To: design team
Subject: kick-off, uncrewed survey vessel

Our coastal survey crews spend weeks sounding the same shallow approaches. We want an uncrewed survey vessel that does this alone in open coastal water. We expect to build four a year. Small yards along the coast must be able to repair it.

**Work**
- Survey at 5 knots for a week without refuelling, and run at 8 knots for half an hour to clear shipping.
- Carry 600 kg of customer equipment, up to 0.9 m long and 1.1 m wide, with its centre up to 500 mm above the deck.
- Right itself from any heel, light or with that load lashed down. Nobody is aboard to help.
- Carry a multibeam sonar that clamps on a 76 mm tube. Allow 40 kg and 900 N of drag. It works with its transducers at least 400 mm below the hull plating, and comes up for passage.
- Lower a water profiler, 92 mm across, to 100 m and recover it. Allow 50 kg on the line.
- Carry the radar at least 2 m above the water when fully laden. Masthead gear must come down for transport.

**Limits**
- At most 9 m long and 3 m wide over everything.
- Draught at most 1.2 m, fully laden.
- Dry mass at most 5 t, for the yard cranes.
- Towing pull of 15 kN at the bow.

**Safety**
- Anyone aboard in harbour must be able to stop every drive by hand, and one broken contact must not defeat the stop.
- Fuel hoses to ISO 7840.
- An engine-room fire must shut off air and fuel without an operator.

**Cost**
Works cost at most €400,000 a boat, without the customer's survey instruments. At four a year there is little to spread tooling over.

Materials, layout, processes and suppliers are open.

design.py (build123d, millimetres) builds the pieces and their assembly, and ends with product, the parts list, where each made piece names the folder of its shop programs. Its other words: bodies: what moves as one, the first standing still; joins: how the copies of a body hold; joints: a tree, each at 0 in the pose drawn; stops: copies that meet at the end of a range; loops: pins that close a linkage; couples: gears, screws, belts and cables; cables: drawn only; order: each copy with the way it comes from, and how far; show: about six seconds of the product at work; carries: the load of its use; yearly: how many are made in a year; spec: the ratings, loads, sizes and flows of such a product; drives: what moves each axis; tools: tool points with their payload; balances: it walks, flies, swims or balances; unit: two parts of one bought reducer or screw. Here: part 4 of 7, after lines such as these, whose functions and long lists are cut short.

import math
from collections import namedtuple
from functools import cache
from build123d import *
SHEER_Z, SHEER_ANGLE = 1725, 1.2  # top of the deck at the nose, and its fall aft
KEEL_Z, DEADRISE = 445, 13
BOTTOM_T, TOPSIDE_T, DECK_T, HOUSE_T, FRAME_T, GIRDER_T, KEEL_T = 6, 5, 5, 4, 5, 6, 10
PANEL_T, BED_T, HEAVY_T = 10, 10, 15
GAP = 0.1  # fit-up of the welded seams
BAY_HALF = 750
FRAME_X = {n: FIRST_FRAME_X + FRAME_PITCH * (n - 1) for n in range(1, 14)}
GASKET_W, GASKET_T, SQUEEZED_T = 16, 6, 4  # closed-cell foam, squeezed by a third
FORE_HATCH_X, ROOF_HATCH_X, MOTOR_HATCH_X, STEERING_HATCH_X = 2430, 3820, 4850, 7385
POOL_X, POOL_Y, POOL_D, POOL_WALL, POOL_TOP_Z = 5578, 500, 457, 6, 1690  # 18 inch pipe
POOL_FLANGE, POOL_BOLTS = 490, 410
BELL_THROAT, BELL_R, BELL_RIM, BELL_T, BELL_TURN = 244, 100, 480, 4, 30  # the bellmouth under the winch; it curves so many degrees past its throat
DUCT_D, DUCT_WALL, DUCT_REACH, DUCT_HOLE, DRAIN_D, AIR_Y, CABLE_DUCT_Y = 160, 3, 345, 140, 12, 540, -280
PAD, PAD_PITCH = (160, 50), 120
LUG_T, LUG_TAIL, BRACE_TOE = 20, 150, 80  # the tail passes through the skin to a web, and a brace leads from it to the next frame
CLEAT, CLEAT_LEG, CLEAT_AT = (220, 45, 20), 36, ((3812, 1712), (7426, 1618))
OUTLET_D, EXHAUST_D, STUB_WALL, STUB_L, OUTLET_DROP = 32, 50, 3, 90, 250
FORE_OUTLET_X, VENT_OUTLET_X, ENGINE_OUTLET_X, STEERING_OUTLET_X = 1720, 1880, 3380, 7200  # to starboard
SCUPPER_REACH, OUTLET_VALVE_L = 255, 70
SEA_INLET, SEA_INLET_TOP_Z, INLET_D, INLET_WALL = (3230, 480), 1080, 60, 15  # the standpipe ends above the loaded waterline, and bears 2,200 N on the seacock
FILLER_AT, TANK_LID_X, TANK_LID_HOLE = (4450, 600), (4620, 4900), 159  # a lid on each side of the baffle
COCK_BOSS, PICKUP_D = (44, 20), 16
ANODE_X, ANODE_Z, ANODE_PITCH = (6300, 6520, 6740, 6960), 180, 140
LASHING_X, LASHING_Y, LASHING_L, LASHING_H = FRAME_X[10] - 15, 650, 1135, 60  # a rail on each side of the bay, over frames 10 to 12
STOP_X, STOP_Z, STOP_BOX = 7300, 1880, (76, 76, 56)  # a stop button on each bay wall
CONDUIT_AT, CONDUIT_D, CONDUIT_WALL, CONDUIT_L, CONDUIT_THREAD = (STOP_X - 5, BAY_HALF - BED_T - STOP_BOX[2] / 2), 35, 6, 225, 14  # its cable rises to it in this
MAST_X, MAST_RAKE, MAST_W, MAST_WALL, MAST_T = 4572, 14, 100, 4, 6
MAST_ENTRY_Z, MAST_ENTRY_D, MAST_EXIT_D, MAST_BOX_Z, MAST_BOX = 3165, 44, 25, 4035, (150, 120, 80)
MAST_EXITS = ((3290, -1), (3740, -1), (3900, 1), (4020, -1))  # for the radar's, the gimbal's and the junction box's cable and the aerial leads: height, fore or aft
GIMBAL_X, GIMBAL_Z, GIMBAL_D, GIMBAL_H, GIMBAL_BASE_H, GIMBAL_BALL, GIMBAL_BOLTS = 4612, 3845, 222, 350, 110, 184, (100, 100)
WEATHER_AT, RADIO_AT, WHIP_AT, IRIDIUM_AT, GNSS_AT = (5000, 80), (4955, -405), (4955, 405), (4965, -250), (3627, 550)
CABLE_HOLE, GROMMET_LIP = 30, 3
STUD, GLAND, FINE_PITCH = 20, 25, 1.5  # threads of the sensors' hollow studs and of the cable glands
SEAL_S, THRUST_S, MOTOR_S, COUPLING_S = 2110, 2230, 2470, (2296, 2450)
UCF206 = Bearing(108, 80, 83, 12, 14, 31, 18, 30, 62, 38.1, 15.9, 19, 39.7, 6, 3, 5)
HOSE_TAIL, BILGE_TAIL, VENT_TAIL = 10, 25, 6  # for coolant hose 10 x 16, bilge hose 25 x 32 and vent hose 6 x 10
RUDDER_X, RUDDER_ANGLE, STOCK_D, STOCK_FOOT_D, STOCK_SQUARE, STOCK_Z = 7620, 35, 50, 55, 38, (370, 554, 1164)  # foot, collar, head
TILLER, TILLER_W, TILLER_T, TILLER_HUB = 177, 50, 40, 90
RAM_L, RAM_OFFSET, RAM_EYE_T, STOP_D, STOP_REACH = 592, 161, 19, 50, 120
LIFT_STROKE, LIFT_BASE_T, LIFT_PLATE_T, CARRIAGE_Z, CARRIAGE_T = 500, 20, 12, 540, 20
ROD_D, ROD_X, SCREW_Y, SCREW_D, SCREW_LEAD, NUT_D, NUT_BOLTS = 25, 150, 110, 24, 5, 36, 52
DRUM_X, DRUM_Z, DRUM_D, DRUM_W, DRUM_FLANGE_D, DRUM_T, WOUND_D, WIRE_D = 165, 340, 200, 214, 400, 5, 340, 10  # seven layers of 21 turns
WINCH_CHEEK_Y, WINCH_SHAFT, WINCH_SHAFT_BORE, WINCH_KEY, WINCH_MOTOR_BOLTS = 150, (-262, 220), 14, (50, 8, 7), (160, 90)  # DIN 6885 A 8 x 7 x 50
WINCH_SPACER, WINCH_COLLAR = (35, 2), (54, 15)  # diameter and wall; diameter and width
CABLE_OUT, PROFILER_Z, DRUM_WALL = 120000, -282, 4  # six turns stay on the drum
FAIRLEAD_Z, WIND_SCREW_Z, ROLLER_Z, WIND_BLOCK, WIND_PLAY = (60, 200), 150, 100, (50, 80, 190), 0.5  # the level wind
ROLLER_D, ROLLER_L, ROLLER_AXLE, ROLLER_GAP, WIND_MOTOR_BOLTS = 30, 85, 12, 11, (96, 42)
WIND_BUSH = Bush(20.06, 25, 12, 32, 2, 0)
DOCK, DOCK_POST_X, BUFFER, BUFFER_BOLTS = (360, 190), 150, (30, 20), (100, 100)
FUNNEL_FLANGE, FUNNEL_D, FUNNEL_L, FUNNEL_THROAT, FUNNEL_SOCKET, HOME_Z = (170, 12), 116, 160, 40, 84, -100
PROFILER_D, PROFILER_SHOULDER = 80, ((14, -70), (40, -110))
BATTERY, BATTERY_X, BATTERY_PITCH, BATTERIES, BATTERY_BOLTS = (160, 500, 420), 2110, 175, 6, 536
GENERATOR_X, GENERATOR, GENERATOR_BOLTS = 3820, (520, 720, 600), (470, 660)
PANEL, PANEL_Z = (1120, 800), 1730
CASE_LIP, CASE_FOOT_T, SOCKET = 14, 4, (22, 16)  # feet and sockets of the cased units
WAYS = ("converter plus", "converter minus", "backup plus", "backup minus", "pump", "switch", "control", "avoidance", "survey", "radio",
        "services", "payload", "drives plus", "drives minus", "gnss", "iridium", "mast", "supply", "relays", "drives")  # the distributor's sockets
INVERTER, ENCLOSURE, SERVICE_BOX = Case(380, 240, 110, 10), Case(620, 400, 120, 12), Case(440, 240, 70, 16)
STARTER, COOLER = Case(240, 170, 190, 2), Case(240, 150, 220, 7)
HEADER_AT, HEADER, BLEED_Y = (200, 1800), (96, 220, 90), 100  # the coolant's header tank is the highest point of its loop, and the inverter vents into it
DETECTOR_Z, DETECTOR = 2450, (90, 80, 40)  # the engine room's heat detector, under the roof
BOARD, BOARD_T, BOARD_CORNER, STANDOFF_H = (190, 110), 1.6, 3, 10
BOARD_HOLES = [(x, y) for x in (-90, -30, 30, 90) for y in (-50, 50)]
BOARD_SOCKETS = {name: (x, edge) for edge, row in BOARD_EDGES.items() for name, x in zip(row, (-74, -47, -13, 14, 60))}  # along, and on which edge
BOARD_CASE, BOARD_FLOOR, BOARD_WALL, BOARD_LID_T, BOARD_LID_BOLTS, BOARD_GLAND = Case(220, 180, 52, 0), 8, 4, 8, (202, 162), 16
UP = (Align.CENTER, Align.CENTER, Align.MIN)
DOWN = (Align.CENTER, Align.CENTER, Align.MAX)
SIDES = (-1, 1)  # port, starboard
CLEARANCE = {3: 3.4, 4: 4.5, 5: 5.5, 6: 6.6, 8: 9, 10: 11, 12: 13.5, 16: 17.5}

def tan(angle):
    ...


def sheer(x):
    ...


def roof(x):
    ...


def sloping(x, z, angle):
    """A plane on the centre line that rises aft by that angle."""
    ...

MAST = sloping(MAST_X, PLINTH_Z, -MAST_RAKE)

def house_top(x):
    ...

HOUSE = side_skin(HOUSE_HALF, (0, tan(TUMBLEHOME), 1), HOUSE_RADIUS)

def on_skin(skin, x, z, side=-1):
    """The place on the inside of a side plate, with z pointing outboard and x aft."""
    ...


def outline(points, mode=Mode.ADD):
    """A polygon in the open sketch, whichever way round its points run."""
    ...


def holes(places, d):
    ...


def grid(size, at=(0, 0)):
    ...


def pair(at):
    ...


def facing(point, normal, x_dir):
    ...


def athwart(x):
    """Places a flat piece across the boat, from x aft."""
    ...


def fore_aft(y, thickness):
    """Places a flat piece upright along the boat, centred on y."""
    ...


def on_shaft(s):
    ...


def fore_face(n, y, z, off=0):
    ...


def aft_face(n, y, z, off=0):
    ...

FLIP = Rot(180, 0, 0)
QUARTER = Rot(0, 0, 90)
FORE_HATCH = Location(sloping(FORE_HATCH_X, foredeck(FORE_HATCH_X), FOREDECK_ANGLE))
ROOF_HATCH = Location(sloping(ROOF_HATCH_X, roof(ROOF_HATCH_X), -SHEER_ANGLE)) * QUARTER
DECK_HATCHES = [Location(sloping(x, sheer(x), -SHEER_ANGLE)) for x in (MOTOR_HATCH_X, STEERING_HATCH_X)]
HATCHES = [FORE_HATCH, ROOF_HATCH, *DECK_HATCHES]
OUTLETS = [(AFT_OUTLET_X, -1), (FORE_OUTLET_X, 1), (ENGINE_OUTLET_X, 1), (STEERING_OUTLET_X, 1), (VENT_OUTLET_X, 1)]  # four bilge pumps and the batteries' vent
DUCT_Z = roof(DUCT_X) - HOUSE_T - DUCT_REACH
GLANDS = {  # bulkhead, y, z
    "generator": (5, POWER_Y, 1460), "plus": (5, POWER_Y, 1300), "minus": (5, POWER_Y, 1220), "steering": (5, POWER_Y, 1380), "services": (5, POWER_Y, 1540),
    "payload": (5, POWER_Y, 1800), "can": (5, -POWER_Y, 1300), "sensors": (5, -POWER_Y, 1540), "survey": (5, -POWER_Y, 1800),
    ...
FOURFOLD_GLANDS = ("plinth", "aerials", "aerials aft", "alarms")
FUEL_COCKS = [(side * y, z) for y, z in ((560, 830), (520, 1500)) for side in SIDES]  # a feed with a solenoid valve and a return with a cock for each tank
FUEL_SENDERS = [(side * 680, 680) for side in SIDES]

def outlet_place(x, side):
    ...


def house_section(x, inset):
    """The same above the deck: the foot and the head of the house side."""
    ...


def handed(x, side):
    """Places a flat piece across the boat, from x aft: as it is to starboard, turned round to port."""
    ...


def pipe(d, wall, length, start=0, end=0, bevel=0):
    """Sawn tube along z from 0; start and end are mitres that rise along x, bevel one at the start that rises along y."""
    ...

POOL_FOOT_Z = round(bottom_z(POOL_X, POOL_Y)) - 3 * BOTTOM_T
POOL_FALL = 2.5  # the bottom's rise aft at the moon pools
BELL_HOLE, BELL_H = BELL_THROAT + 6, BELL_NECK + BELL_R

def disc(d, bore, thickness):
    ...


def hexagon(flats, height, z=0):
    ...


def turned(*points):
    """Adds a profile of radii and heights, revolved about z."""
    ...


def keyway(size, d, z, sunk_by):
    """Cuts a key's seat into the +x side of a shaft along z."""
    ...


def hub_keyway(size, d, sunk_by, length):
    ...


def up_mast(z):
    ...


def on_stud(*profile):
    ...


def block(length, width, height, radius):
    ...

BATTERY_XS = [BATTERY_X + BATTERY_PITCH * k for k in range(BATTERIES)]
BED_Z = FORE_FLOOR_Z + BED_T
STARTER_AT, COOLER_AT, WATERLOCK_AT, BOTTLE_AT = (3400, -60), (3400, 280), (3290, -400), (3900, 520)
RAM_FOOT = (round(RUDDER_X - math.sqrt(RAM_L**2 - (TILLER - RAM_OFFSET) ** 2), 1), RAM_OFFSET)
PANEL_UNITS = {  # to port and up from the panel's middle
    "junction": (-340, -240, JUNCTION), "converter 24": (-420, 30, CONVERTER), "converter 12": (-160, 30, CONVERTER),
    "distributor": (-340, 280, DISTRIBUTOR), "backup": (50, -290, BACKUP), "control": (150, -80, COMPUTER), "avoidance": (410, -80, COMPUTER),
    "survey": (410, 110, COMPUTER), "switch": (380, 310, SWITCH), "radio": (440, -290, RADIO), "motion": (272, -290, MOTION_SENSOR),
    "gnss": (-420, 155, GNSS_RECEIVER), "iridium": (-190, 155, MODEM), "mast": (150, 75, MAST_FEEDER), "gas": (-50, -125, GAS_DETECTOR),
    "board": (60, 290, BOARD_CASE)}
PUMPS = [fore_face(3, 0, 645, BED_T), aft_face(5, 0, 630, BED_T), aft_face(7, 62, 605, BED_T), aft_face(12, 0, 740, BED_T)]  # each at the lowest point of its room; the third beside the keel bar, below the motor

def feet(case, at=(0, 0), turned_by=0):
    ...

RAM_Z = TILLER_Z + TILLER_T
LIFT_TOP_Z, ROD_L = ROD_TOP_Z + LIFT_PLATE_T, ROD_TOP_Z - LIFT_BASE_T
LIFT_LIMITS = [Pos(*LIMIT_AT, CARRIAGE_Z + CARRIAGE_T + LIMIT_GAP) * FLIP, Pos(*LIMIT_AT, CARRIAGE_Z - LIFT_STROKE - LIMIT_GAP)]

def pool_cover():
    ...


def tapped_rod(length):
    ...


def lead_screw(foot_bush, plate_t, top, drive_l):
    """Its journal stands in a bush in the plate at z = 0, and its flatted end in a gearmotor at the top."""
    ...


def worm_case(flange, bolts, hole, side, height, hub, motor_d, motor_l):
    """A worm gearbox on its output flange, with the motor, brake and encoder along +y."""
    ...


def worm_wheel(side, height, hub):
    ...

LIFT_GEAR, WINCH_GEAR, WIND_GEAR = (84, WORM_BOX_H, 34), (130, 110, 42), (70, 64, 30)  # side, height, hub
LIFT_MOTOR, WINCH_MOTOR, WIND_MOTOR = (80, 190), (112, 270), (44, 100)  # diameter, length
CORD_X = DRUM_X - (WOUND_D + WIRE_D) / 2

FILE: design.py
WINCH_FACE = WINCH_CHEEK_Y + LIFT_PLATE_T
WINCH_KEY_Z = WINCH_SHAFT[0] + 45
WINCH_RING_Z = WINCH_FACE + UCF206.middle - UCF206.short
WINCH_SPACER_L = round(WINCH_RING_Z - DRUM_W / 2 - DRUM_T, 1)
WIND_X, WIND_TRAVEL = CORD_X - 20 - WIND_BLOCK[0] / 2, (DRUM_W - WIRE_D) / 2
WIND_Y = WINCH_CHEEK_Y - WIND_TRAVEL - WIND_BLOCK[1]  # the block's port face; at each end of its travel it meets a cheek
FAIRLEADS = [(WIND_X, z) for z in FAIRLEAD_Z]
ROLLER_Y = [side * (ROLLER_D + ROLLER_GAP) / 2 for side in SIDES]
DOCK_POSTS, DOCK_Z = [(side * DOCK_POST_X, 0) for side in SIDES], -2 * WINCH_CHEEK_Y
FUNNEL_Z, HOME_LEAD_AT = DOCK_Z - LIFT_PLATE_T - BUFFER[1], (CORD_X, 195)


def make_winch_base():
    with BuildPart() as base:
        with BuildSketch():
            pool_cover()
            with Locations((CORD_X + 20, 0)):
                RectangleRounded(200, DRUM_W, 50, mode=Mode.SUBTRACT)
            holes(DOCK_POSTS, CLEARANCE[10])
            holes([HOME_LEAD_AT], CABLE_HOLE)
        extrude(amount=LIFT_PLATE_T)
    return base.part


def make_winch_cheek():
    top, fore = DRUM_Z + WINCH_MOTOR_BOLTS[0] / 2 + 20, WIND_X - WIND_MOTOR_BOLTS[0] / 2 - 20
    with BuildPart() as cheek:
        with BuildSketch() as shape:
            outline([(fore, LIFT_PLATE_T), (POOL_FLANGE / 2 - 10, LIFT_PLATE_T), (POOL_FLANGE / 2 - 10, top), (DRUM_X - 70, top), (fore, FAIRLEAD_Z[1])])
            fillet(shape.vertices().filter_by_position(Axis.Y, FAIRLEAD_Z[1], top), 15)
            with Locations((DRUM_X, top)):  # the shaft drops in here
                SlotCenterToCenter(2 * (top - DRUM_Z), UCF206.bore + 16, rotation=90, mode=Mode.SUBTRACT)
            holes(grid((UCF206.bolts, UCF206.bolts), (DRUM_X, DRUM_Z)) + grid(WINCH_MOTOR_BOLTS[::-1], (DRUM_X, DRUM_Z)), 10)
            holes(FAIRLEADS, CLEARANCE[10])
            holes([(WIND_X, WIND_SCREW_Z)], WIND_BUSH.seat)
            holes(grid(WIND_MOTOR_BOLTS, (WIND_X, WIND_SCREW_Z)), 6)
        extrude(amount=LIFT_PLATE_T)
    return cheek.part


def make_fairlead_bar():
    """Two of them brace the cheeks and carry the level wind, and two more hang the dock in the pool."""
    return tapped_rod(2 * WINCH_CHEEK_Y)


WIND_FOOT_Z = (sum(FAIRLEAD_Z) - WIND_BLOCK[2]) / 2
WIND_NUT_Z = [WIND_SCREW_Z + side * NUT_BOLTS / 2 for side in SIDES]
WIND_BORES = [*[(z, ROD_D + WIND_PLAY) for z in FAIRLEAD_Z], (WIND_SCREW_Z, NUT_D + WIND_PLAY)]
WIND_THREAD, WIND_HOLE = 20, 26


def make_wind_block():
    """It slides on the fairlead bars, one cable's width for each turn of the drum; y = 0 is its port face."""
    length, width, height = WIND_BLOCK
    with BuildPart() as slider:
        with Locations((0, width / 2, WIND_FOOT_Z)):
            Box(length, width, height, align=UP)
        for z, d in WIND_BORES:
            with Locations((0, width / 2, z)):
                Cylinder(d / 2, width, rotation=(90, 0, 0), mode=Mode.SUBTRACT)
        for places, d, core in (([facing((0, 0, z), (0, -1, 0), (1, 0, 0)) for z in WIND_NUT_Z], 6, 5),
                                ([facing((length / 2, y - WIND_Y, ROLLER_Z), (1, 0, 0), (0, 0, 1)) for y in ROLLER_Y], 10, 8.5)):
            with Locations(*places):
                Cylinder(d / 2, WIND_THREAD, align=DOWN, mode=Mode.SUBTRACT)
                Cylinder(core / 2, WIND_HOLE, align=DOWN, mode=Mode.SUBTRACT)
    return slider.part


def make_roller_stud():
    r, end = ROLLER_AXLE / 2, ROLLER_L + 3.2
    with BuildPart() as stud:
        turned((0, -16), (5, -16), (5, 0), (11, 0), (11, 3), (r, 3), (r, end), (11, end), (11, end + 5), (0, end + 5))
        with BuildSketch(Plane.XY.offset(end + 5)):
            RegularPolygon(3, 6, major_radius=False)
        extrude(amount=-4, mode=Mode.SUBTRACT)
    return stud.part


def make_wind_roller():
    with BuildPart() as roller:
        with Locations((0, 0, 3.1)):
            add(disc(ROLLER_D, ROLLER_AXLE + 0.06, ROLLER_L))
    return roller.part


def make_wind_screw():
    return lead_screw(WIND_BUSH, LIFT_PLATE_T, 2 * WINCH_FACE, 50)


def make_wind_gearmotor():
    return worm_case([size + 22 for size in WIND_MOTOR_BOLTS], WIND_MOTOR_BOLTS, CLEARANCE[6], *WIND_GEAR, *WIND_MOTOR)


def make_dock_plate():
    with BuildPart() as plate:
        with BuildSketch():
            RectangleRounded(*DOCK, 40)
            holes(DOCK_POSTS, CLEARANCE[10])
            holes([(CORD_X, 0)], FUNNEL_SOCKET)
            holes(grid(BUFFER_BOLTS, (CORD_X, 0)), 8)
        extrude(amount=-LIFT_PLATE_T)
    return plate.part


def make_dock_buffer():
    """Its stud points up from z = 0."""
    d, height = BUFFER
    with BuildPart() as buffer:
        Cylinder(d / 2, height, align=DOWN)
        Cylinder(4, 20, align=UP)
        with Locations((0, 0, -height)):
            Cylinder(4, 9, align=UP, mode=Mode.SUBTRACT)
    return buffer.part


def funnel_bore():
    """Radii and heights from the flange down: a flare for the cable, the seat for the profiler's shoulder, its socket, and the lead-in."""
    (r0, z0), (r1, z1) = PROFILER_SHOULDER
    throat, socket = FUNNEL_THROAT / 2, FUNNEL_SOCKET / 2
    seat = [(r, round(PROFILER_Z - FUNNEL_Z + z0 + (r - r0) * (z1 - z0) / (r1 - r0) + 0.05, 2)) for r in (throat, socket)]
    return [(throat + 10, 0), (throat, -22), *seat, (socket, 30 - FUNNEL_L), (FUNNEL_D / 2 - 3, -FUNNEL_L)]


def make_dock_funnel():
    """The winch draws the profiler into it against the rubber buffers, and the brake holds it there."""
    d, thickness = FUNNEL_FLANGE
    with BuildPart() as funnel:
        turned(*funnel_bore(), (FUNNEL_D / 2, -FUNNEL_L), (FUNNEL_D / 2, -thickness), (d / 2, -thickness), (d / 2, 0))
        with Locations(*grid(BUFFER_BOLTS)):
            Hole(CLEARANCE[8] / 2)
        with Locations((0, 0, HOME_Z)):
            Cylinder(STUD / 2, FUNNEL_D, rotation=(-90, 0, 0), align=UP, mode=Mode.SUBTRACT)
    return funnel.part


def make_drum_core():
    with BuildPart() as core:
        add(pipe(DRUM_D, DRUM_WALL, DRUM_W))
        with Locations((0, 0, DRUM_W / 2)):  # the cable's inner end passes here
            Cylinder(WINCH_SHAFT_BORE / 2, DRUM_D, rotation=(0, 90, 0), align=UP, mode=Mode.SUBTRACT)
    return core.part


def make_drum_flange():
    with BuildPart() as flange:
        with BuildSketch():
            Circle(DRUM_FLANGE_D / 2)
            holes([(0, 0)], UCF206.bore + 2 * GAP)
            with PolarLocations(DRUM_D / 4 + 8, 4):
                Circle(22, mode=Mode.SUBTRACT)
        extrude(amount=DRUM_T)
    return flange.part


def make_winch_shaft():
    """Hollow, so that the cable's cores reach the slip ring on the gearmotor."""
    with BuildPart() as shaft:
        with Locations((0, 0, WINCH_SHAFT[0])):
            add(pipe(UCF206.bore, (UCF206.bore - WINCH_SHAFT_BORE) / 2, WINCH_SHAFT[1] - WINCH_SHAFT[0]))
        chamfer(shaft.edges().filter_by(GeomType.CIRCLE).group_by(SortBy.RADIUS)[-1], 1)
        keyway(WINCH_KEY, UCF206.bore, WINCH_KEY_Z, 4)
        Cylinder(WINCH_SHAFT_BORE / 2 - 1, UCF206.bore, rotation=(0, 90, 0), align=UP, mode=Mode.SUBTRACT)
    return shaft.part


def make_winch_spacer():
    """With the collar outside, it holds the drum to its bearing."""
    return pipe(*WINCH_SPACER, WINCH_SPACER_L)


def make_winch_collar():
    d, width = WINCH_COLLAR
    with BuildPart() as collar:
        add(disc(d, UCF206.bore, width))
        Box(d, 1.5, width, align=(Align.MIN, Align.CENTER, Align.MIN), mode=Mode.SUBTRACT)
        with Locations((d / 2 - 6, 6, width / 2)):  # the pocket of its clamping screw
            Cylinder(5, d, rotation=(-90, 0, 0), align=UP, mode=Mode.SUBTRACT)
    return collar.part


def make_wound_cable():
    with BuildPart() as coil:
        turned((DRUM_D / 2, -DRUM_W / 2 + 2), (WOUND_D / 2, -DRUM_W / 2 + 2), (WOUND_D / 2, DRUM_W / 2 - 2), (DRUM_D / 2, DRUM_W / 2 - 2))
        Cylinder(WIRE_D / 2, DRUM_D / 2 + WIRE_D, rotation=(0, 90, 0), align=UP)  # its inner end, anchored through the core and the shaft
    return coil.part


def make_winch_gearmotor():
    with BuildPart() as gearmotor:
        add(worm_case([size + 30 for size in WINCH_MOTOR_BOLTS], WINCH_MOTOR_BOLTS, CLEARANCE[10], *WINCH_GEAR, *WINCH_MOTOR))
        with Locations((0, 0, WINCH_GEAR[1])):
            Cylinder(38, 55, align=UP)  # slip ring
    return gearmotor.part


def make_winch_output():
    with BuildPart() as output:
        worm_wheel(*WINCH_GEAR)
        Cylinder(UCF206.bore / 2, WINCH_GEAR[1], align=UP, mode=Mode.SUBTRACT)
        hub_keyway(WINCH_KEY, UCF206.bore, 4, 2 * WINCH_GEAR[1])
    return output.part


def make_profiler():
    """Sound velocity profiler; z = 0 is the top of its cable termination."""
    with BuildPart() as profiler:
        turned((0, 0), (10, 0), *PROFILER_SHOULDER, (PROFILER_D / 2, -400), (46, -404), (46, -520), (20, -560), (0, -560))
        with Locations((0, 0, -462)):
            Box(120, 44, 80, mode=Mode.SUBTRACT)  # the water passes the sensor here
    return profiler.part


# ================================================================ machinery and electrics, as sold
def sockets(case):
    """The mouths of a cased unit's sockets, in rows along its lid."""
    count = case.sockets // case.rows
    return [((k - (count - 1) / 2) * min(44, case.length / count - 2), 24 - case.width / 2 + 44 * row, case.height + SOCKET[1]) for row in range(case.rows) for k in range(count)]


def cased(case):
    with BuildPart() as unit:
        with BuildSketch():
            RectangleRounded(case.length + 2 * CASE_LIP, case.width, 6)
            holes(feet(case), CLEARANCE[6])
        extrude(amount=CASE_FOOT_T)
        add(block(case.length, case.width - 2, case.height, 8))
        chamfer(unit.edges().group_by(Axis.Z)[-1], 2)
        if case.fins:
            with Locations((0, 24, case.height)):
                with GridLocations((case.length - 30) / case.fins, 0, case.fins, 1):
                    Box(10, case.width - 60, 24, mode=Mode.SUBTRACT)
        with Locations(*sockets(case)):
            Cylinder(SOCKET[0] / 2, SOCKET[1], align=DOWN)
    return unit.part


POLE_Y, BUS_Y, VENT = BATTERY[1] / 2 - 50, 48, (19, 110, 30)  # the vent's tee: diameter, length and height


def make_battery_module():
    """Plus is the thicker terminal, at +y."""
    length, width, height = BATTERY
    with BuildPart() as module:
        with BuildSketch():
            RectangleRounded(length - 60, BATTERY_BOLTS + 30, 10)
            holes(pair((0, BATTERY_BOLTS / 2)), CLEARANCE[10])
        extrude(amount=8)
        add(block(length, width, height, 10))
        for y, r in ((POLE_Y, 20), (-POLE_Y, 16), (BUS_Y, 11), (-BUS_Y, 11)):  # plus, minus and the battery management bus
            with Locations((0, y, height)):
                Cylinder(r, SOCKET[1], align=UP)
        with Locations((0, 0, height)):  # the relief valve, which vents into a hose
            Cylinder(18, VENT[2] + 14, align=UP)
            with Locations((0, 0, VENT[2])):
                Cylinder(VENT[0] / 2, VENT[1], rotation=(0, 90, 0))
        with Locations(*[(0, side * width / 5, height) for side in SIDES]):
            Box(length - 50, 50, 50, mode=Mode.SUBTRACT)  # grips
    return module.part


GENERATOR_PORTS = {"exhaust": (-235, -260, 440), "sea": (-235, 200, 440), "fuel": (160, 20, 470), "port return": (160, -80, 470), "starboard return": (160, -40, 470),
                   "power": (60, 300, 520), "control": (0, 300, 520), "starter plus": (-50, 300, 520), "starter minus": (-90, 300, 520), "run": (-60, 240, 520),
                   "valve": (60, 240, 520), "port tank": (0, 240, 520), "starboard tank": (95, 270, 520)}


def make_generator():
    """Three-cylinder diesel and its direct-current alternator, across the boat on a tray with captive rubber mounts."""
    length, width, height = GENERATOR
    with BuildPart() as generator:
        with BuildSketch():
            RectangleRounded(length, width, 20)
            holes(grid(GENERATOR_BOLTS), CLEARANCE[10])
        extrude(amount=10)
        with Locations(*[(*at, 10) for at in grid((260, 420))]):
            Cylinder(36, 60, align=UP)
        with Locations((0, 0, 70)):
            add(block(340, 520, 24, 20))
        with Locations((0, -110, 94)):
            add(block(250, 380, 340, 30))  # crankcase
        with Locations((0, -110, 434)):
            add(block(190, 350, height - 474, 30))  # head
        with Locations((0, -110, height - 40)):
            add(block(110, 310, 40, 25))  # rocker cover
        with Locations((0, 205, 260)):
            Cylinder(170, 260, rotation=(90, 0, 0))  # alternator
        with Locations((0, 270, 410)):
            add(block(220, 130, 110, 10))  # rectifier and controller
        with Locations((-160, -20, 440)):
            Cylinder(75, 560, rotation=(90, 0, 0))  # heat exchanger and exhaust manifold
        with Locations((150, -20, 330)):
            add(block(80, 180, 140, 12))  # injection pump
        with Locations((160, -210, 490)):
            Cylinder(70, 150, rotation=(90, 0, 0))  # air filter
        with Locations((0, -318, 170)):
            add(block(220, 40, 330, 15))  # belt guard
    return generator.part


def make_waterlock():
    with BuildPart() as waterlock:
        with BuildSketch():
            RectangleRounded(230, 60, 10)
            holes([(side * 100, 0) for side in SIDES], CLEARANCE[6])
        extrude(amount=CASE_FOOT_T)
        add(block(170, 340, 180, 50))
        fillet(waterlock.edges().group_by(Axis.Z)[-1], 25)
        with Locations(*pair((0, 100))):
            Cylinder(EXHAUST_D / 2, 230, align=UP)
    return waterlock.part


BOTTLE_SWITCH = (40, 0, 430)


def make_fire_bottle():
    with BuildPart() as bottle:
        with BuildSketch():
            RectangleRounded(184, 60, 10)
            holes([(side * 80, 0) for side in SIDES], CLEARANCE[6])
        extrude(amount=CASE_FOOT_T)
        turned((0, 0), (66, 0), (66, 330), (55, 365), (20, 390), (20, 440), (0, 440))
        with Locations(BOTTLE_SWITCH):  # the pressure switch opens as the bottle empties
            Box(50, 24, 28, align=(Align.CENTER, Align.CENTER, Align.MAX))
    return bottle.part


def make_heat_detector():
    with BuildPart() as detector:
        on_pad()
        add(block(*DETECTOR, 8))
        turned((0, 0), (16, 0), (16, DETECTOR[2] + 14), (10, DETECTOR[2] + 20), (0, DETECTOR[2] + 20))
    return detector.part


HEADER_PORTS = {"fill": (0, -HEADER[1] / 2 - 20, 45), "level": (-28, -HEADER[1] / 2, 45), "vent": (HEADER[0] / 2 + 15, HEADER[1] / 2 - 30, 45)}


def make_header_tank():
    with BuildPart() as tank:
        on_pad()
        add(block(*HEADER, 14))
        fillet(tank.edges().group_by(Axis.Z)[-1], 8)
        with Locations((0, HEADER[1] / 2, HEADER[2] / 2)):  # filler neck and pressure cap
            Cylinder(20, 14, rotation=(-90, 0, 0), align=UP)
            with Locations((0, 14, 0)):
                Cylinder(28, 16, rotation=(-90, 0, 0), align=UP)
        with Locations(HEADER_PORTS["fill"]):
            Cylinder(HOSE_TAIL / 2, 25, rotation=(-90, 0, 0), align=UP)
        with Locations(HEADER_PORTS["vent"]):
            Cylinder(VENT_TAIL / 2, 20, rotation=(0, -90, 0), align=UP)
    return tank.part


BLEED = (BLEED_Y, INVERTER.width / 2 + 20, INVERTER.height / 2)


def make_inverter():
    with BuildPart() as inverter:
        add(cased(INVERTER))
        with Locations(BLEED):  # air leaves its cold plate at the top
            Cylinder(VENT_TAIL / 2, 25, rotation=(90, 0, 0), align=UP)
    return inverter.part


def make_seacock():
    """Ball valve and strainer in one body, clamped on the standpipe."""
    r, bore = INLET_D / 2, BILGE_TAIL / 2 + 0.5
    with BuildPart() as seacock:
        turned((r, -40), (r + 8, -40), (r + 8, 10), (34, 20), (34, 70), (24, 80), (58, 95), (58, 220), (64, 220), (64, 240), (bore, 240), (bore, 228), (50, 228), (50, 100), (bore, 85), (bore, 0), (r, 0))
        with Locations((0, 75, 45)):
            Box(10, 90, 22)  # lever
    return seacock.part


def make_outlet_valve():
    """Non-return valve, clamped on the inner end of an outlet, which is z = 0; its tail takes the hose."""
    r, tail = OUTLET_D / 2, BILGE_TAIL / 2
    with BuildPart() as valve:
        turned((r, 30), (r + 6, 30), (r + 6, 0), (r + 10, -6), (r + 10, -34), (tail, -40), (tail, -OUTLET_VALVE_L), (tail - 2, -OUTLET_VALVE_L), (tail - 2, 0), (r, 0))
    return valve.part


def make_tank_lid():
    """Four screws spread its rubber ring in the deck's hole."""
    r = TANK_LID_HOLE / 2
    with BuildPart() as lid:
        turned((0, 12), (r + 9, 12), (r + 13, 8), (r + 13, 0), (r, 0), (r, -24), (60, -24), (60, 4), (0, 4))
        with BuildSketch(Plane.XY.offset(12)):
            with PolarLocations(r - 9, 4, 45):
                RegularPolygon(3, 6, major_radius=False)
        extrude(amount=-5, mode=Mode.SUBTRACT)
    return lid.part


def make_fuel_sender():
    return on_stud((15, 0), (15, 12), (12, 12), (12, 55), (7, 55), (7, 70))


def make_filler_cap():
    r = EXHAUST_D / 2
    with BuildPart() as cap:
        turned((r, -22), (r + 8, -22), (r + 8, 10), (r, 16), (0, 16), (0, 0), (r, 0))
    return cap.part


def make_fuel_cock():
    return on_stud((15, 0), (15, 14), (19, 14), (19, 50), (7, 50), (7, 70))


VALVE_COIL = (0, 70, 32)


def make_tank_valve():
    with BuildPart() as valve:
        add(make_fuel_cock())
        with Locations(VALVE_COIL):
            Cylinder(16, 60, rotation=(90, 0, 0), align=UP)
    return valve.part


def on_pad():
    with BuildSketch() as bracket:
        RectangleRounded(PAD[0] - 16, PAD[1] - 10, 6)
        holes([(side * PAD_PITCH / 2, 0) for side in SIDES], CLEARANCE[6])
    extrude(bracket.sketch, amount=CASE_FOOT_T)


PUMP_LEAD, PUMP_OUTLET = (0, 30, 42), (0, 60, 82)


def make_bilge_pump():
    with BuildPart() as pump:
        on_pad()
        Box(60, 36, 30, align=UP)
        with Locations(Pos(0, -130, 62) * Rot(-90, 0, 0)):
            Cylinder(52, 45, align=UP)  # strainer and level switch
            Cylinder(42, 160, align=UP)
            with Locations((0, -20, 0)):
                Cylinder(BILGE_TAIL / 2, 190, align=UP)
    return pump.part


def make_fire_canister():
    with BuildPart() as canister:
        on_pad()
        turned((0, 0), (45, 0), (45, 140), (38, 150), (0, 150))
    return canister.part


FUEL_VALVE = (0, 63, 55)


def make_fuel_filter():
    with BuildPart() as fuel_filter:
        on_pad()
        Box(90, 36, 110, align=UP)
        with Locations(FUEL_VALVE):  # the shut-off valve's coil
            Cylinder(18, 50, rotation=(90, 0, 0), align=UP)
        with Locations(Pos(0, -210, 62) * Rot(-90, 0, 0)):
            Cone(25, 46, 50, align=UP)  # water bowl
            with Locations((0, 0, 50)):
                Cylinder(46, 150, align=UP)
    return fuel_filter.part


def make_stop_station():
    with BuildPart() as station:
        on_pad()
        add(block(*STOP_BOX, 8))
        turned((0, 56), (14, 56), (14, 76), (20, 76), (20, 86), (12, 92), (0, 93))
    return station.part


FAN_BOLTS, FAN_L, FLAP_Z, FLAP_SPINDLE = 220, 240, 75, 10
ACTUATOR, ACTUATOR_Z, FLAP_STUB = (80, 70, 150), 35, 55  # the flap's actuator, and how far the spindle reaches past the bore into it
FAN_LEAD, FLAP_LEADS = (0, -DUCT_HOLE / 2 - 6 - ACTUATOR[1], 160), [(side * 22, -DUCT_HOLE / 2 - 6 - ACTUATOR[1], 60) for side in SIDES]


def make_duct_fan():
    """A gearmotor opens its flap against a spring whenever it has power and its pendulum switch hangs within 60 degrees of plumb. An end switch closes only while the flap is wide open."""
    bore = DUCT_HOLE / 2
    with BuildPart() as fan:
        with BuildSketch():
            RectangleRounded(FAN_BOLTS + 24, PAD[0] + 20, 10)
            holes(grid((FAN_BOLTS, PAD_PITCH)), CLEARANCE[6])
        extrude(amount=CASE_FOOT_T)
        with Locations((0, FAN_LEAD[1] + ACTUATOR[1] / 2, ACTUATOR_Z)):
            add(block(*ACTUATOR, 8))  # gearmotor, return spring, pendulum switch and end switch
        with Locations((0, 0, SQUEEZED_T - BED_T)):
            Cylinder(bore + 10, FAN_L, align=UP)
            Cylinder(bore, FAN_L, align=UP, mode=Mode.SUBTRACT)
        with Locations((0, 0, FAN_L - 45)):
            Cylinder(30, 70)
            with PolarLocations(bore / 2 + 8, 5):
                Box(bore - 8, 30, 3, rotation=(35, 0, 0))
        with Locations((0, 0, FLAP_Z)):
            Cylinder(FLAP_SPINDLE / 2 + 0.04, 2 * bore + 14, rotation=(90, 0, 0), mode=Mode.SUBTRACT)
            Cylinder(FLAP_SPINDLE / 2 + 0.04, bore + FLAP_STUB, rotation=(90, 0, 0), align=UP, mode=Mode.SUBTRACT)
    return fan.part

def make_fan_flap():
    with BuildPart() as flap:
        Sphere(DUCT_HOLE / 2 - 0.05, rotation=(0, 90, 0))
        Box(4, DUCT_HOLE, DUCT_HOLE, mode=Mode.INTERSECT)
        Cylinder(FLAP_SPINDLE / 2, DUCT_HOLE + 13.9, rotation=(90, 0, 0))
        Cylinder(FLAP_SPINDLE / 2, DUCT_HOLE / 2 + FLAP_STUB - 0.05, rotation=(90, 0, 0), align=UP)
    return flap.part


# ================================================================ safety board
def make_safety_board():
    with BuildPart() as board:
        with BuildSketch():
            RectangleRounded(*BOARD, BOARD_CORNER)
            holes(BOARD_HOLES, 3.2)
        extrude(amount=BOARD_T)
    return board.part


def make_standoff():
    with BuildPart() as standoff:
        hexagon(5.5, STANDOFF_H)
        Cylinder(1.5, 6, align=DOWN)
        with Locations((0, 0, STANDOFF_H)):
            Cylinder(1.5, 7, align=DOWN, mode=Mode.SUBTRACT)
    return standoff.part


BOARD_PLUG_Z = BOARD_FLOOR + STANDOFF_H + BOARD_T + 5
BOARD_GLANDS = [facing((x, edge * BOARD_CASE.width / 2, BOARD_PLUG_Z), (0, edge, 0), (1, 0, 0)) for x, edge in BOARD_SOCKETS.values()]
BOARD_POST_D, BOARD_POST_THREAD = 16, 10


def board_room():
    """The room between the case's walls and its corner posts."""
    RectangleRounded(BOARD_CASE.length - 2 * BOARD_WALL, BOARD_CASE.width - 2 * BOARD_WALL, 4)
    holes(grid(BOARD_LID_BOLTS), BOARD_POST_D)


def make_board_case():
    length, width, height, *_ = BOARD_CASE
    with BuildPart() as case:
        with BuildSketch():
            RectangleRounded(length + 2 * CASE_LIP, width, 6)
            holes(feet(BOARD_CASE), CLEARANCE[6])
        extrude(amount=CASE_FOOT_T)
        add(block(length, width, height, 8))
        with BuildSketch(Plane.XY.offset(BOARD_FLOOR)):
            board_room()
        extrude(amount=height, mode=Mode.SUBTRACT)
        with Locations(*[(*at, height) for at in grid(BOARD_LID_BOLTS)]):
            Cylinder(2, BOARD_POST_THREAD, align=DOWN, mode=Mode.SUBTRACT)
        with Locations(*[(*at, BOARD_FLOOR) for at in BOARD_HOLES]):
            Cylinder(1.5, BOARD_FLOOR - 1, align=DOWN, mode=Mode.SUBTRACT)
        with Locations(*BOARD_GLANDS):
            Cylinder(BOARD_GLAND / 2, BOARD_WALL, align=DOWN, mode=Mode.SUBTRACT)
    return case.part


def make_board_lid():
    """The gasket that is foamed into its rim isn't drawn"""
    with BuildPart() as lid:
        add(block(BOARD_CASE.length, BOARD_CASE.width, BOARD_LID_T, 8))
        chamfer(lid.edges().group_by(Axis.Z)[-1], 2)
        with BuildSketch():
            board_room()
        extrude(amount=BOARD_LID_T - BOARD_WALL, mode=Mode.SUBTRACT)
        with Locations(*grid(BOARD_LID_BOLTS)):
            Hole(CLEARANCE[4] / 2)
    return lid.part


# ================================================================ where everything stands
HERE = Location()
MAST_PLACE = Location(MAST.offset(GAP))
PORT_POOL, STARBOARD_POOL = (Pos(POOL_X, side * POOL_Y, POOL_TOP_Z) for side in SIDES)
DRUM = STARBOARD_POOL * facing((DRUM_X, 0, DRUM_Z), (0, 1, 0), (0, 0, 1))
WINCH_DRIVE, WINCH_BEARING = DRUM * Pos(0, 0, -WINCH_FACE) * FLIP, DRUM * Pos(0, 0, WINCH_FACE)
LIFT_DRIVE = PORT_POOL * Pos(0, SCREW_Y, LIFT_TOP_Z)
WIND = STARBOARD_POOL * Pos(WIND_X, WIND_Y)
WIND_AXIS = STARBOARD_POOL * facing((WIND_X, WINCH_FACE, WIND_SCREW_Z), (0, -1, 0), (1, 0, 0))
WIND_DRIVE, WIND_NUT = WIND_AXIS * Pos(0, 0, 2 * WINCH_FACE), WIND * facing((0, 0, WIND_SCREW_Z), (0, 1, 0), (0, 0, 1))
ROLLERS = [WIND * facing((WIND_BLOCK[0] / 2, y - WIND_Y, ROLLER_Z), (1, 0, 0), (0, 0, 1)) for y in ROLLER_Y]
FUNNEL = STARBOARD_POOL * Pos(CORD_X, 0, FUNNEL_Z)
LIMITS = [*[PORT_POOL * place for place in LIFT_LIMITS], FUNNEL * facing((0, FUNNEL_SOCKET / 2 + 1, HOME_Z), (0, -1, 0), (1, 0, 0))]
BELL = facing((POOL_X, POOL_Y, POOL_FOOT_Z), (tan(POOL_FALL), tan(DEADRISE), -1), (1, 0, tan(POOL_FALL))) * Pos(0, 0, BELL_T - BELL_H)
MODULES = [Pos(x, 0, BED_Z) * Rot(0, 0, 180 * k) for k, x in enumerate(BATTERY_XS)]  # every second one is turned round, so that they add in series
RUDDER = Pos(RUDDER_X, 0, 0) * QUARTER  # its x runs along the tiller
RAM = Pos(*RAM_FOOT, RAM_Z) * Rot(0, 0, math.degrees(math.asin((TILLER - RAM_OFFSET) / RAM_L)))
THRUST = on_shaft(THRUST_S) * FLIP
GENERATOR_PLACE = Pos(GENERATOR_X, 0, BED_Z)
PANEL_FACE = fore_face(5, 0, PANEL_Z, PANEL_T)
ON_PANEL = {name: PANEL_FACE * Pos(u, v) for name, (u, v, _) in PANEL_UNITS.items()}
BOARD_PLACE = ON_PANEL["board"] * Pos(0, 0, BOARD_FLOOR)
STARTER_PLACE, COOLER_PLACE = (Pos(*at, BED_Z) * QUARTER for at in (STARTER_AT, COOLER_AT))
SERVICE_PLACE, INVERTER_PLACE, ENCLOSURE_PLACE = aft_face(5, 0, 1680, BED_T), aft_face(7, 0, 1250, BED_T), aft_face(7, 0, 1950, BED_T)
FILTER_PLACE = fore_face(7, 0, 1270, BED_T)
CANISTER_PLACE = fore_face(5, -480, 1080, BED_T)
FANS = [fore_face(7, side * AIR_Y, DUCT_Z, BED_T) for side in SIDES]
HEADER_PLACE, DETECTOR_PLACE = fore_face(7, *HEADER_AT, BED_T), fore_face(7, 0, DETECTOR_Z, BED_T)
STOP_STATIONS = [facing((STOP_X, side * (BAY_HALF - BED_T), STOP_Z), (0, -side, 0), (side, 0, 0)) for side in SIDES]
MAST_BOX_PLACE = MAST_PLACE * facing((MAST_W / 2 + BED_T, 0, up_mast(MAST_BOX_Z)), (1, 0, 0), (0, 0, 1))
MAST_ENTRY = MAST_PLACE * facing((0, -MAST_W / 2, up_mast(MAST_ENTRY_Z)), (0, -1, 0), (0, 0, 1))
MAST_OUTLETS = [MAST_PLACE * facing((way * MAST_W / 2, 0, up_mast(z)), (way, 0, 0), (0, 0, 1)) for z, way in MAST_EXITS]
GIMBAL = Pos(GIMBAL_X, 0, GIMBAL_Z)
GNSS = [Location(sloping(x, roof(x), -SHEER_ANGLE)) * Pos(0, y) for x, y in pair(GNSS_AT)]
ANODES = [facing((x, side * KEEL_T / 2, ANODE_Z), (0, side, 0), (1, 0, 0)) for x, side in zip(ANODE_X, SIDES * 2)]
STUB_END = Pos(0, 0, TOPSIDE_T + 2 - STUB_L)
GLAND_PLACES = {name: (aft_face if n == 12 else fore_face)(n, y, z) for name, (n, y, z) in GLANDS.items()}
SINGLE_GLANDS = [name for name in GLANDS if name not in FOURFOLD_GLANDS]
COCKS, SENDERS = ([fore_face(7, *at, COCK_BOSS[1]) for at in spots] for spots in (FUEL_COCKS, FUEL_SENDERS))
VALVES = [outlet_place(*at) * STUB_END for at in OUTLETS]
LIDS = [place * Pos(0, 0, HEAVY_T + SQUEEZED_T) for place in HATCHES]
BAR_PADS = [place * Pos(side * reach / 2, 0, -BED_T) * QUARTER
            for place, reach in ((SERVICE_PLACE, SERVICE_BOX.length + CASE_LIP), (INVERTER_PLACE, INVERTER.length + CASE_LIP), (FANS[0], FAN_BOLTS), (FANS[1], FAN_BOLTS),
                                 (ENCLOSURE_PLACE, ENCLOSURE.length + CASE_LIP)) for side in SIDES]
PADS = BAR_PADS + [place * Pos(0, 0, -BED_T) for place in (*PUMPS, FILTER_PLACE, CANISTER_PLACE, HEADER_PLACE, DETECTOR_PLACE, *STOP_STATIONS, MAST_BOX_PLACE)]
PAD_HOLES = [(side * PAD_PITCH / 2, 0) for side in SIDES]
PAD_HOSTS = ["Bulkhead 5-1"] * 2 + ["Bulkhead 7-1"] * 8 + ["Frame 3-1", "Bulkhead 5-1", "Bulkhead 7-1", "Bulkhead 12-1", "Bulkhead 7-1", "Bulkhead 5-1", "Bulkhead 7-1", "Bulkhead 7-1", "Bay wall-1", "Bay wall-2", "Mast-1"]


def screws(place, spots, z=0):
    return [place * Pos(*at, z) for at in spots]


def cleat_place(x, z, side):
    spot = on_skin(HOUSE, x, z, side) * Pos(0, 0, HOUSE_T + 0.1)
    return spot * Rot(90, 0, 0) * Pos(0, 0, -CLEAT[2] / 2)


def knee_place(x, side):
    foot = house_section(x, 0)[0]
    return Pos(0, side * foot[0], sheer(x)) * handed(x, side)


def lug_place(at, side):
    x, y = at
    return Pos(0, side * y, house_top(x)) * athwart(x - LUG_T / 2)


def on_deck(x, y):
    return Location(sloping(x, sheer(x), -SHEER_ANGLE)) * Pos(0, y)


CONDUITS = [on_deck(*at) for at in pair(CONDUIT_AT)]
LASHINGS = [on_deck(LASHING_X, 0) * fore_aft(side * LASHING_Y, KEEL_T) for side in SIDES]


def duct_place(y):
    return facing((FRAME_X[7] + FRAME_T + GAP, y, DUCT_Z), (1, 0, 1), (1, 0, -1))


def through(hatch, start, *moves):
    """The way out of the hull: these moves, then across to under a hatch, then up through it."""
    at = sum((Vector(move) for move in moves), start.position)
    over = Vector(hatch.position.X - at.X, -at.Y, 0)
    path = [*moves, *([tuple(over)] if over.length > 1 else [])]
    if hatch is DECK_HATCHES[0]:  # from under the roof's overhang
        return [*path, (0, 0, 2150 - at.Z), (FRAME_X[11] - MOTOR_HATCH_X, 0, 0), (0, 0, 1500)]
    return [*path, (0, 0, 3600 - at.Z)]


FROM_BAY = [(2400, 0, 0), (0, 0, 1600)]
MOUNTED = [  # units on M6 screws through their feet: copy, place, holes, way out
    *[(name, ON_PANEL[unit], feet(PANEL_UNITS[unit][2]), through(FORE_HATCH, ON_PANEL[unit], (-330, 0, 0), (0, ON_PANEL[unit].position.Y * -1, 1600 - ON_PANEL[unit].position.Z)))
      for name, unit in (("Junction box-1", "junction"), ("Converter 24 V-1", "converter 24"), ("Converter 12 V-1", "converter 12"), ("Distributor-1", "distributor"),
                         ("Backup battery-1", "backup"), ("Computer-1", "control"), ("Computer-2", "avoidance"), ("Computer-3", "survey"),
                         ("Ethernet switch-1", "switch"), ("Radio-1", "radio"), ("Motion sensor-1", "motion"),
                         ("GNSS receiver-1", "gnss"), ("Iridium modem-1", "iridium"), ("Mast feeder-1", "mast"), ("Gas detector-1", "gas"), ("Board case-1", "board"))],
    ("Fire canister-1", CANISTER_PLACE, PAD_HOLES, through(FORE_HATCH, CANISTER_PLACE, (-150, 0, 0), (0, 0, 500))),
    ("Bilge pump-1", PUMPS[0], PAD_HOLES, through(FORE_HATCH, PUMPS[0], (-40, 0, 0), (0, 0, 700))),
    ("Bilge pump-2", PUMPS[1], PAD_HOLES, through(ROOF_HATCH, PUMPS[1], (20, 0, 0), (0, 0, 530), (300, 0, 500))),
    ("Bilge pump-3", PUMPS[2], PAD_HOLES, through(DECK_HATCHES[0], PUMPS[2], (20, 0, 0), (0, 0, 430), (120, 0, 0), (0, 0, 200))),
    ("Bilge pump-4", PUMPS[3], PAD_HOLES, through(DECK_HATCHES[1], PUMPS[3], (20, 0, 0), (120, 0, 30), (0, -70, 0), (0, 0, 680))),
    ("Starter battery-1", STARTER_PLACE, feet(STARTER), through(ROOF_HATCH, STARTER_PLACE, (0, 0, 900))),
    ("Cooling pack-1", COOLER_PLACE, feet(COOLER), through(ROOF_HATCH, COOLER_PLACE, (0, 0, 900))),
    ("Waterlock-1", Pos(*WATERLOCK_AT, BED_Z), [(side * 100, 0) for side in SIDES], through(ROOF_HATCH, Pos(*WATERLOCK_AT, BED_Z), (0, 0, 1000))),
    ("Fire bottle-1", Pos(*BOTTLE_AT, BED_Z), [(side * 80, 0) for side in SIDES], through(ROOF_HATCH, Pos(*BOTTLE_AT, BED_Z), (0, 0, 900))),
    ("Service box-1", SERVICE_PLACE, feet(SERVICE_BOX), through(ROOF_HATCH, SERVICE_PLACE)),
    ("Fuel filter-1", FILTER_PLACE, PAD_HOLES, through(ROOF_HATCH, FILTER_PLACE, (-20, 0, 0), (0, 0, 400))),
    ("Header tank-1", HEADER_PLACE, PAD_HOLES, through(ROOF_HATCH, HEADER_PLACE, (-150, 0, 0))),
    ("Heat detector-1", DETECTOR_PLACE, PAD_HOLES, through(ROOF_HATCH, DETECTOR_PLACE)),
    *[(f"Duct fan-{k + 1}", place, grid((FAN_BOLTS, PAD_PITCH)), through(ROOF_HATCH, place, (-260, 0, 0))) for k, place in enumerate(FANS)],
    ("Inverter-1", INVERTER_PLACE, feet(INVERTER), through(DECK_HATCHES[0], INVERTER_PLACE)),
    ("Payload enclosure-1", ENCLOSURE_PLACE, feet(ENCLOSURE), FROM_BAY),
    *[(f"Stop button-{k + 1}", place, PAD_HOLES, [(0, -side * 100, 0), (0, 0, 1500)]) for k, (side, place) in enumerate(zip(SIDES, STOP_STATIONS))],
    ("Mast box-1", MAST_BOX_PLACE, PAD_HOLES, [(900, 0, -900 * tan(MAST_RAKE))])]


# ================================================================ cables and hoses
def lead(d, finish, *corners, bodies=("hull", "hull"), radius=None):
    """A cable along straight runs, its corners rounded to 3.5 diameters or to that radius."""
    points = [Vector(corner) for corner in corners]
    ways = [(b - a).normalized() for a, b in zip(points, points[1:])]
    way = [[bodies[0], points[0], ways[0]]]
    for point, before, after in zip(points[1:], ways, ways[1:]):
        trim = (radius or 3.5 * d) * tan(before.get_angle(after) / 2)
        way += [[bodies[0], at, heading] for at, heading in ((point - before * trim, before), (point + after * trim, after)) if trim > 1 and at != way[-1][1]]
    way.append([bodies[1], points[-1], ways[-1]])
    return {"d": d, "finish": finish, "through": [[body, [round(v, 1) for v in at], [round(v, 3) for v in heading]] for body, at, heading in way]}


def point(place, *local):
    return (place * Pos(*local)).position


def plug(place, case, k):
    return point(place, *sockets(case)[k])


def panel_plug(unit, k):
    return plug(ON_PANEL[unit], PANEL_UNITS[unit][2], k)


def breaker(name):
    return panel_plug("distributor", WAYS.index(name))


def at_x(spot, x):
    return Vector(x, spot.Y, spot.Z)


def at_z(spot, z):
    return Vector(spot.X, spot.Y, z)


def gland(name, x):
    return Vector(x, *GLANDS[name][1:])


def generator_port(name):
    return point(GENERATOR_PLACE, *GENERATOR_PORTS[name])


ORANGE, BLACK, GREY, RED, BLUE = "orange rubber", "black rubber", "grey plastic", "red rubber", "blue rubber"
POWER_X, LOW_X, SIGNAL_X, SERVICE_X, ENGINE_X, BAY_X = 2860, 2890, 2915, 3255, 4090, 4470  # the planes in which cables cross in front of each bulkhead
BAY_LANE = (4408, 720, 5300)  # in the bay they keep clear of the motor hatch's lid: the plane ahead of it, the way along each wall, and where that ends
BOARD_PLUGS = {name: point(BOARD_PLACE, u, v * (BOARD[1] / 2 - 2), STANDOFF_H + BOARD_T + 5) for name, (u, v) in BOARD_SOCKETS.items()}


def patch(d, finish, a, b, x=SIGNAL_X):
    return lead(d, finish, a, at_x(a, x), at_x(b, x), b)


def from_board(name, x):
    """Straight out through its gland in the case."""
    plug_at = BOARD_PLUGS[name]
    clear = plug_at + Vector(0, 0, BOARD_SOCKETS[name][1] * 97)
    return plug_at, clear, at_x(clear, x)


def to_panel(unit, k, x):
    return at_x(panel_plug(unit, k), x), panel_plug(unit, k)


def from_panel(unit, k, name, x):
    return panel_plug(unit, k), at_x(panel_plug(unit, k), x), gland(name, x)


def from_breaker(name):
    """From the distributor to the gland of the same name."""
    return breaker(name), at_x(breaker(name), LOW_X), gland(name, LOW_X)


def from_service(k):
    return plug(SERVICE_PLACE, SERVICE_BOX, k), at_x(plug(SERVICE_PLACE, SERVICE_BOX, k), SERVICE_X)


def to_socket(place, case, k, x):
    return at_x(plug(place, case, k), x), plug(place, case, k)


def battery_cables():
    def on_top(module, y):
        return point(module, 0, y, BATTERY[2] + SOCKET[1])

    def strap(d, finish, a, b, rise):
        return lead(d, finish, a, a + Vector(0, 0, rise), b + Vector(0, 0, rise), b)

    def vent(x, end):
        return Vector(x + end * VENT[1] / 2, 0, BED_Z + BATTERY[2] + VENT[2])

    cables = []
    for a, b in zip(MODULES, MODULES[1:]):  # from a minus to the next plus
        cables += [strap(16, ORANGE, on_top(a, -POLE_Y), on_top(b, POLE_Y), 60), strap(6, BLACK, on_top(a, BUS_Y), on_top(b, -BUS_Y), 40),
                   lead(25, GREY, vent(a.position.X, 1), vent(b.position.X, -1))]
    plus, minus, bus = on_top(MODULES[0], POLE_Y), on_top(MODULES[-1], -POLE_Y), on_top(MODULES[-1], BUS_Y)
    first, over, bus_end = vent(BATTERY_X, -1), minus.Z + 80, on_top(MODULES[0], -BUS_Y)
    return cables + [
        lead(16, ORANGE, plus, at_z(plus, panel_plug("junction", 5).Z), *to_panel("junction", 5, POWER_X - 60)),
        lead(16, ORANGE, minus, at_z(minus, over), (POWER_X, POLE_Y + 60, over), *to_panel("junction", 3, POWER_X)),
        lead(6, BLACK, bus, at_z(bus, over), (SIGNAL_X, bus.Y, over), *to_panel("control", 0, SIGNAL_X)),
        lead(6, BLACK, bus_end, at_z(bus_end, panel_plug("junction", 7).Z), *to_panel("junction", 7, POWER_X - 60)),
        lead(25, GREY, first, at_x(first, VENT_OUTLET_X + 50), *to_outlet(4))]  # the tee of the last module is capped


def to_outlet(k):
    return point(VALVES[k], 0, 0, -OUTLET_VALVE_L - 140), point(VALVES[k], 0, 0, -OUTLET_VALVE_L)


def panel_cables():
    supplied = (("switch", 0), ("control", 3), ("avoidance", 0), ("survey", 0), ("radio", 0), ("gnss", 0), ("iridium", 0))
    networked = (("control", 4), ("avoidance", 1), ("survey", 1), ("radio", 1), ("motion", 0), ("mast", 1), ("gnss", 1), ("iridium", 1))
    pump = point(PUMPS[0], *PUMP_LEAD)
    return [
        patch(10, ORANGE, panel_plug("junction", 4), panel_plug("converter 24", 0), POWER_X),
        patch(10, ORANGE, panel_plug("converter 24", 3), panel_plug("converter 12", 0), POWER_X),
        *[patch(14, finish, panel_plug(unit, first + k), breaker(f"{source} {pole}"), LOW_X)  # single cores of 35 mm2
          for source, unit, first in (("converter", "converter 24", 1), ("backup", "backup", 0)) for k, (pole, finish) in enumerate((("plus", RED), ("minus", BLACK)))],
        *[patch(6, RED, breaker(unit), panel_plug(unit, port), LOW_X) for unit, port in supplied],
        patch(10, RED, breaker("mast"), panel_plug("mast", 0), LOW_X),
        *[patch(6, BLUE, panel_plug("switch", 1 + k), panel_plug(unit, port)) for k, (unit, port) in enumerate(networked)],
        patch(6, BLACK, panel_plug("gas", 0), panel_plug("control", 5)),
        *[lead(d, finish, *from_board(name, LOW_X), at_x(breaker(name), LOW_X), breaker(name)) for d, finish, name in ((6, RED, "supply"), (8, GREY, "relays"), (6, GREY, "drives"))],
        lead(6, GREY, *from_board("contactor", SIGNAL_X), *to_panel("junction", 6, SIGNAL_X)),
        lead(6, BLACK, *from_board("can", SIGNAL_X), *to_panel("control", 1, SIGNAL_X)),
        lead(8, RED, breaker("pump"), at_x(breaker("pump"), 2780), (2650, -330, 1350), (pump.X, -330, 1350), at_z(pump, 900), pump)]
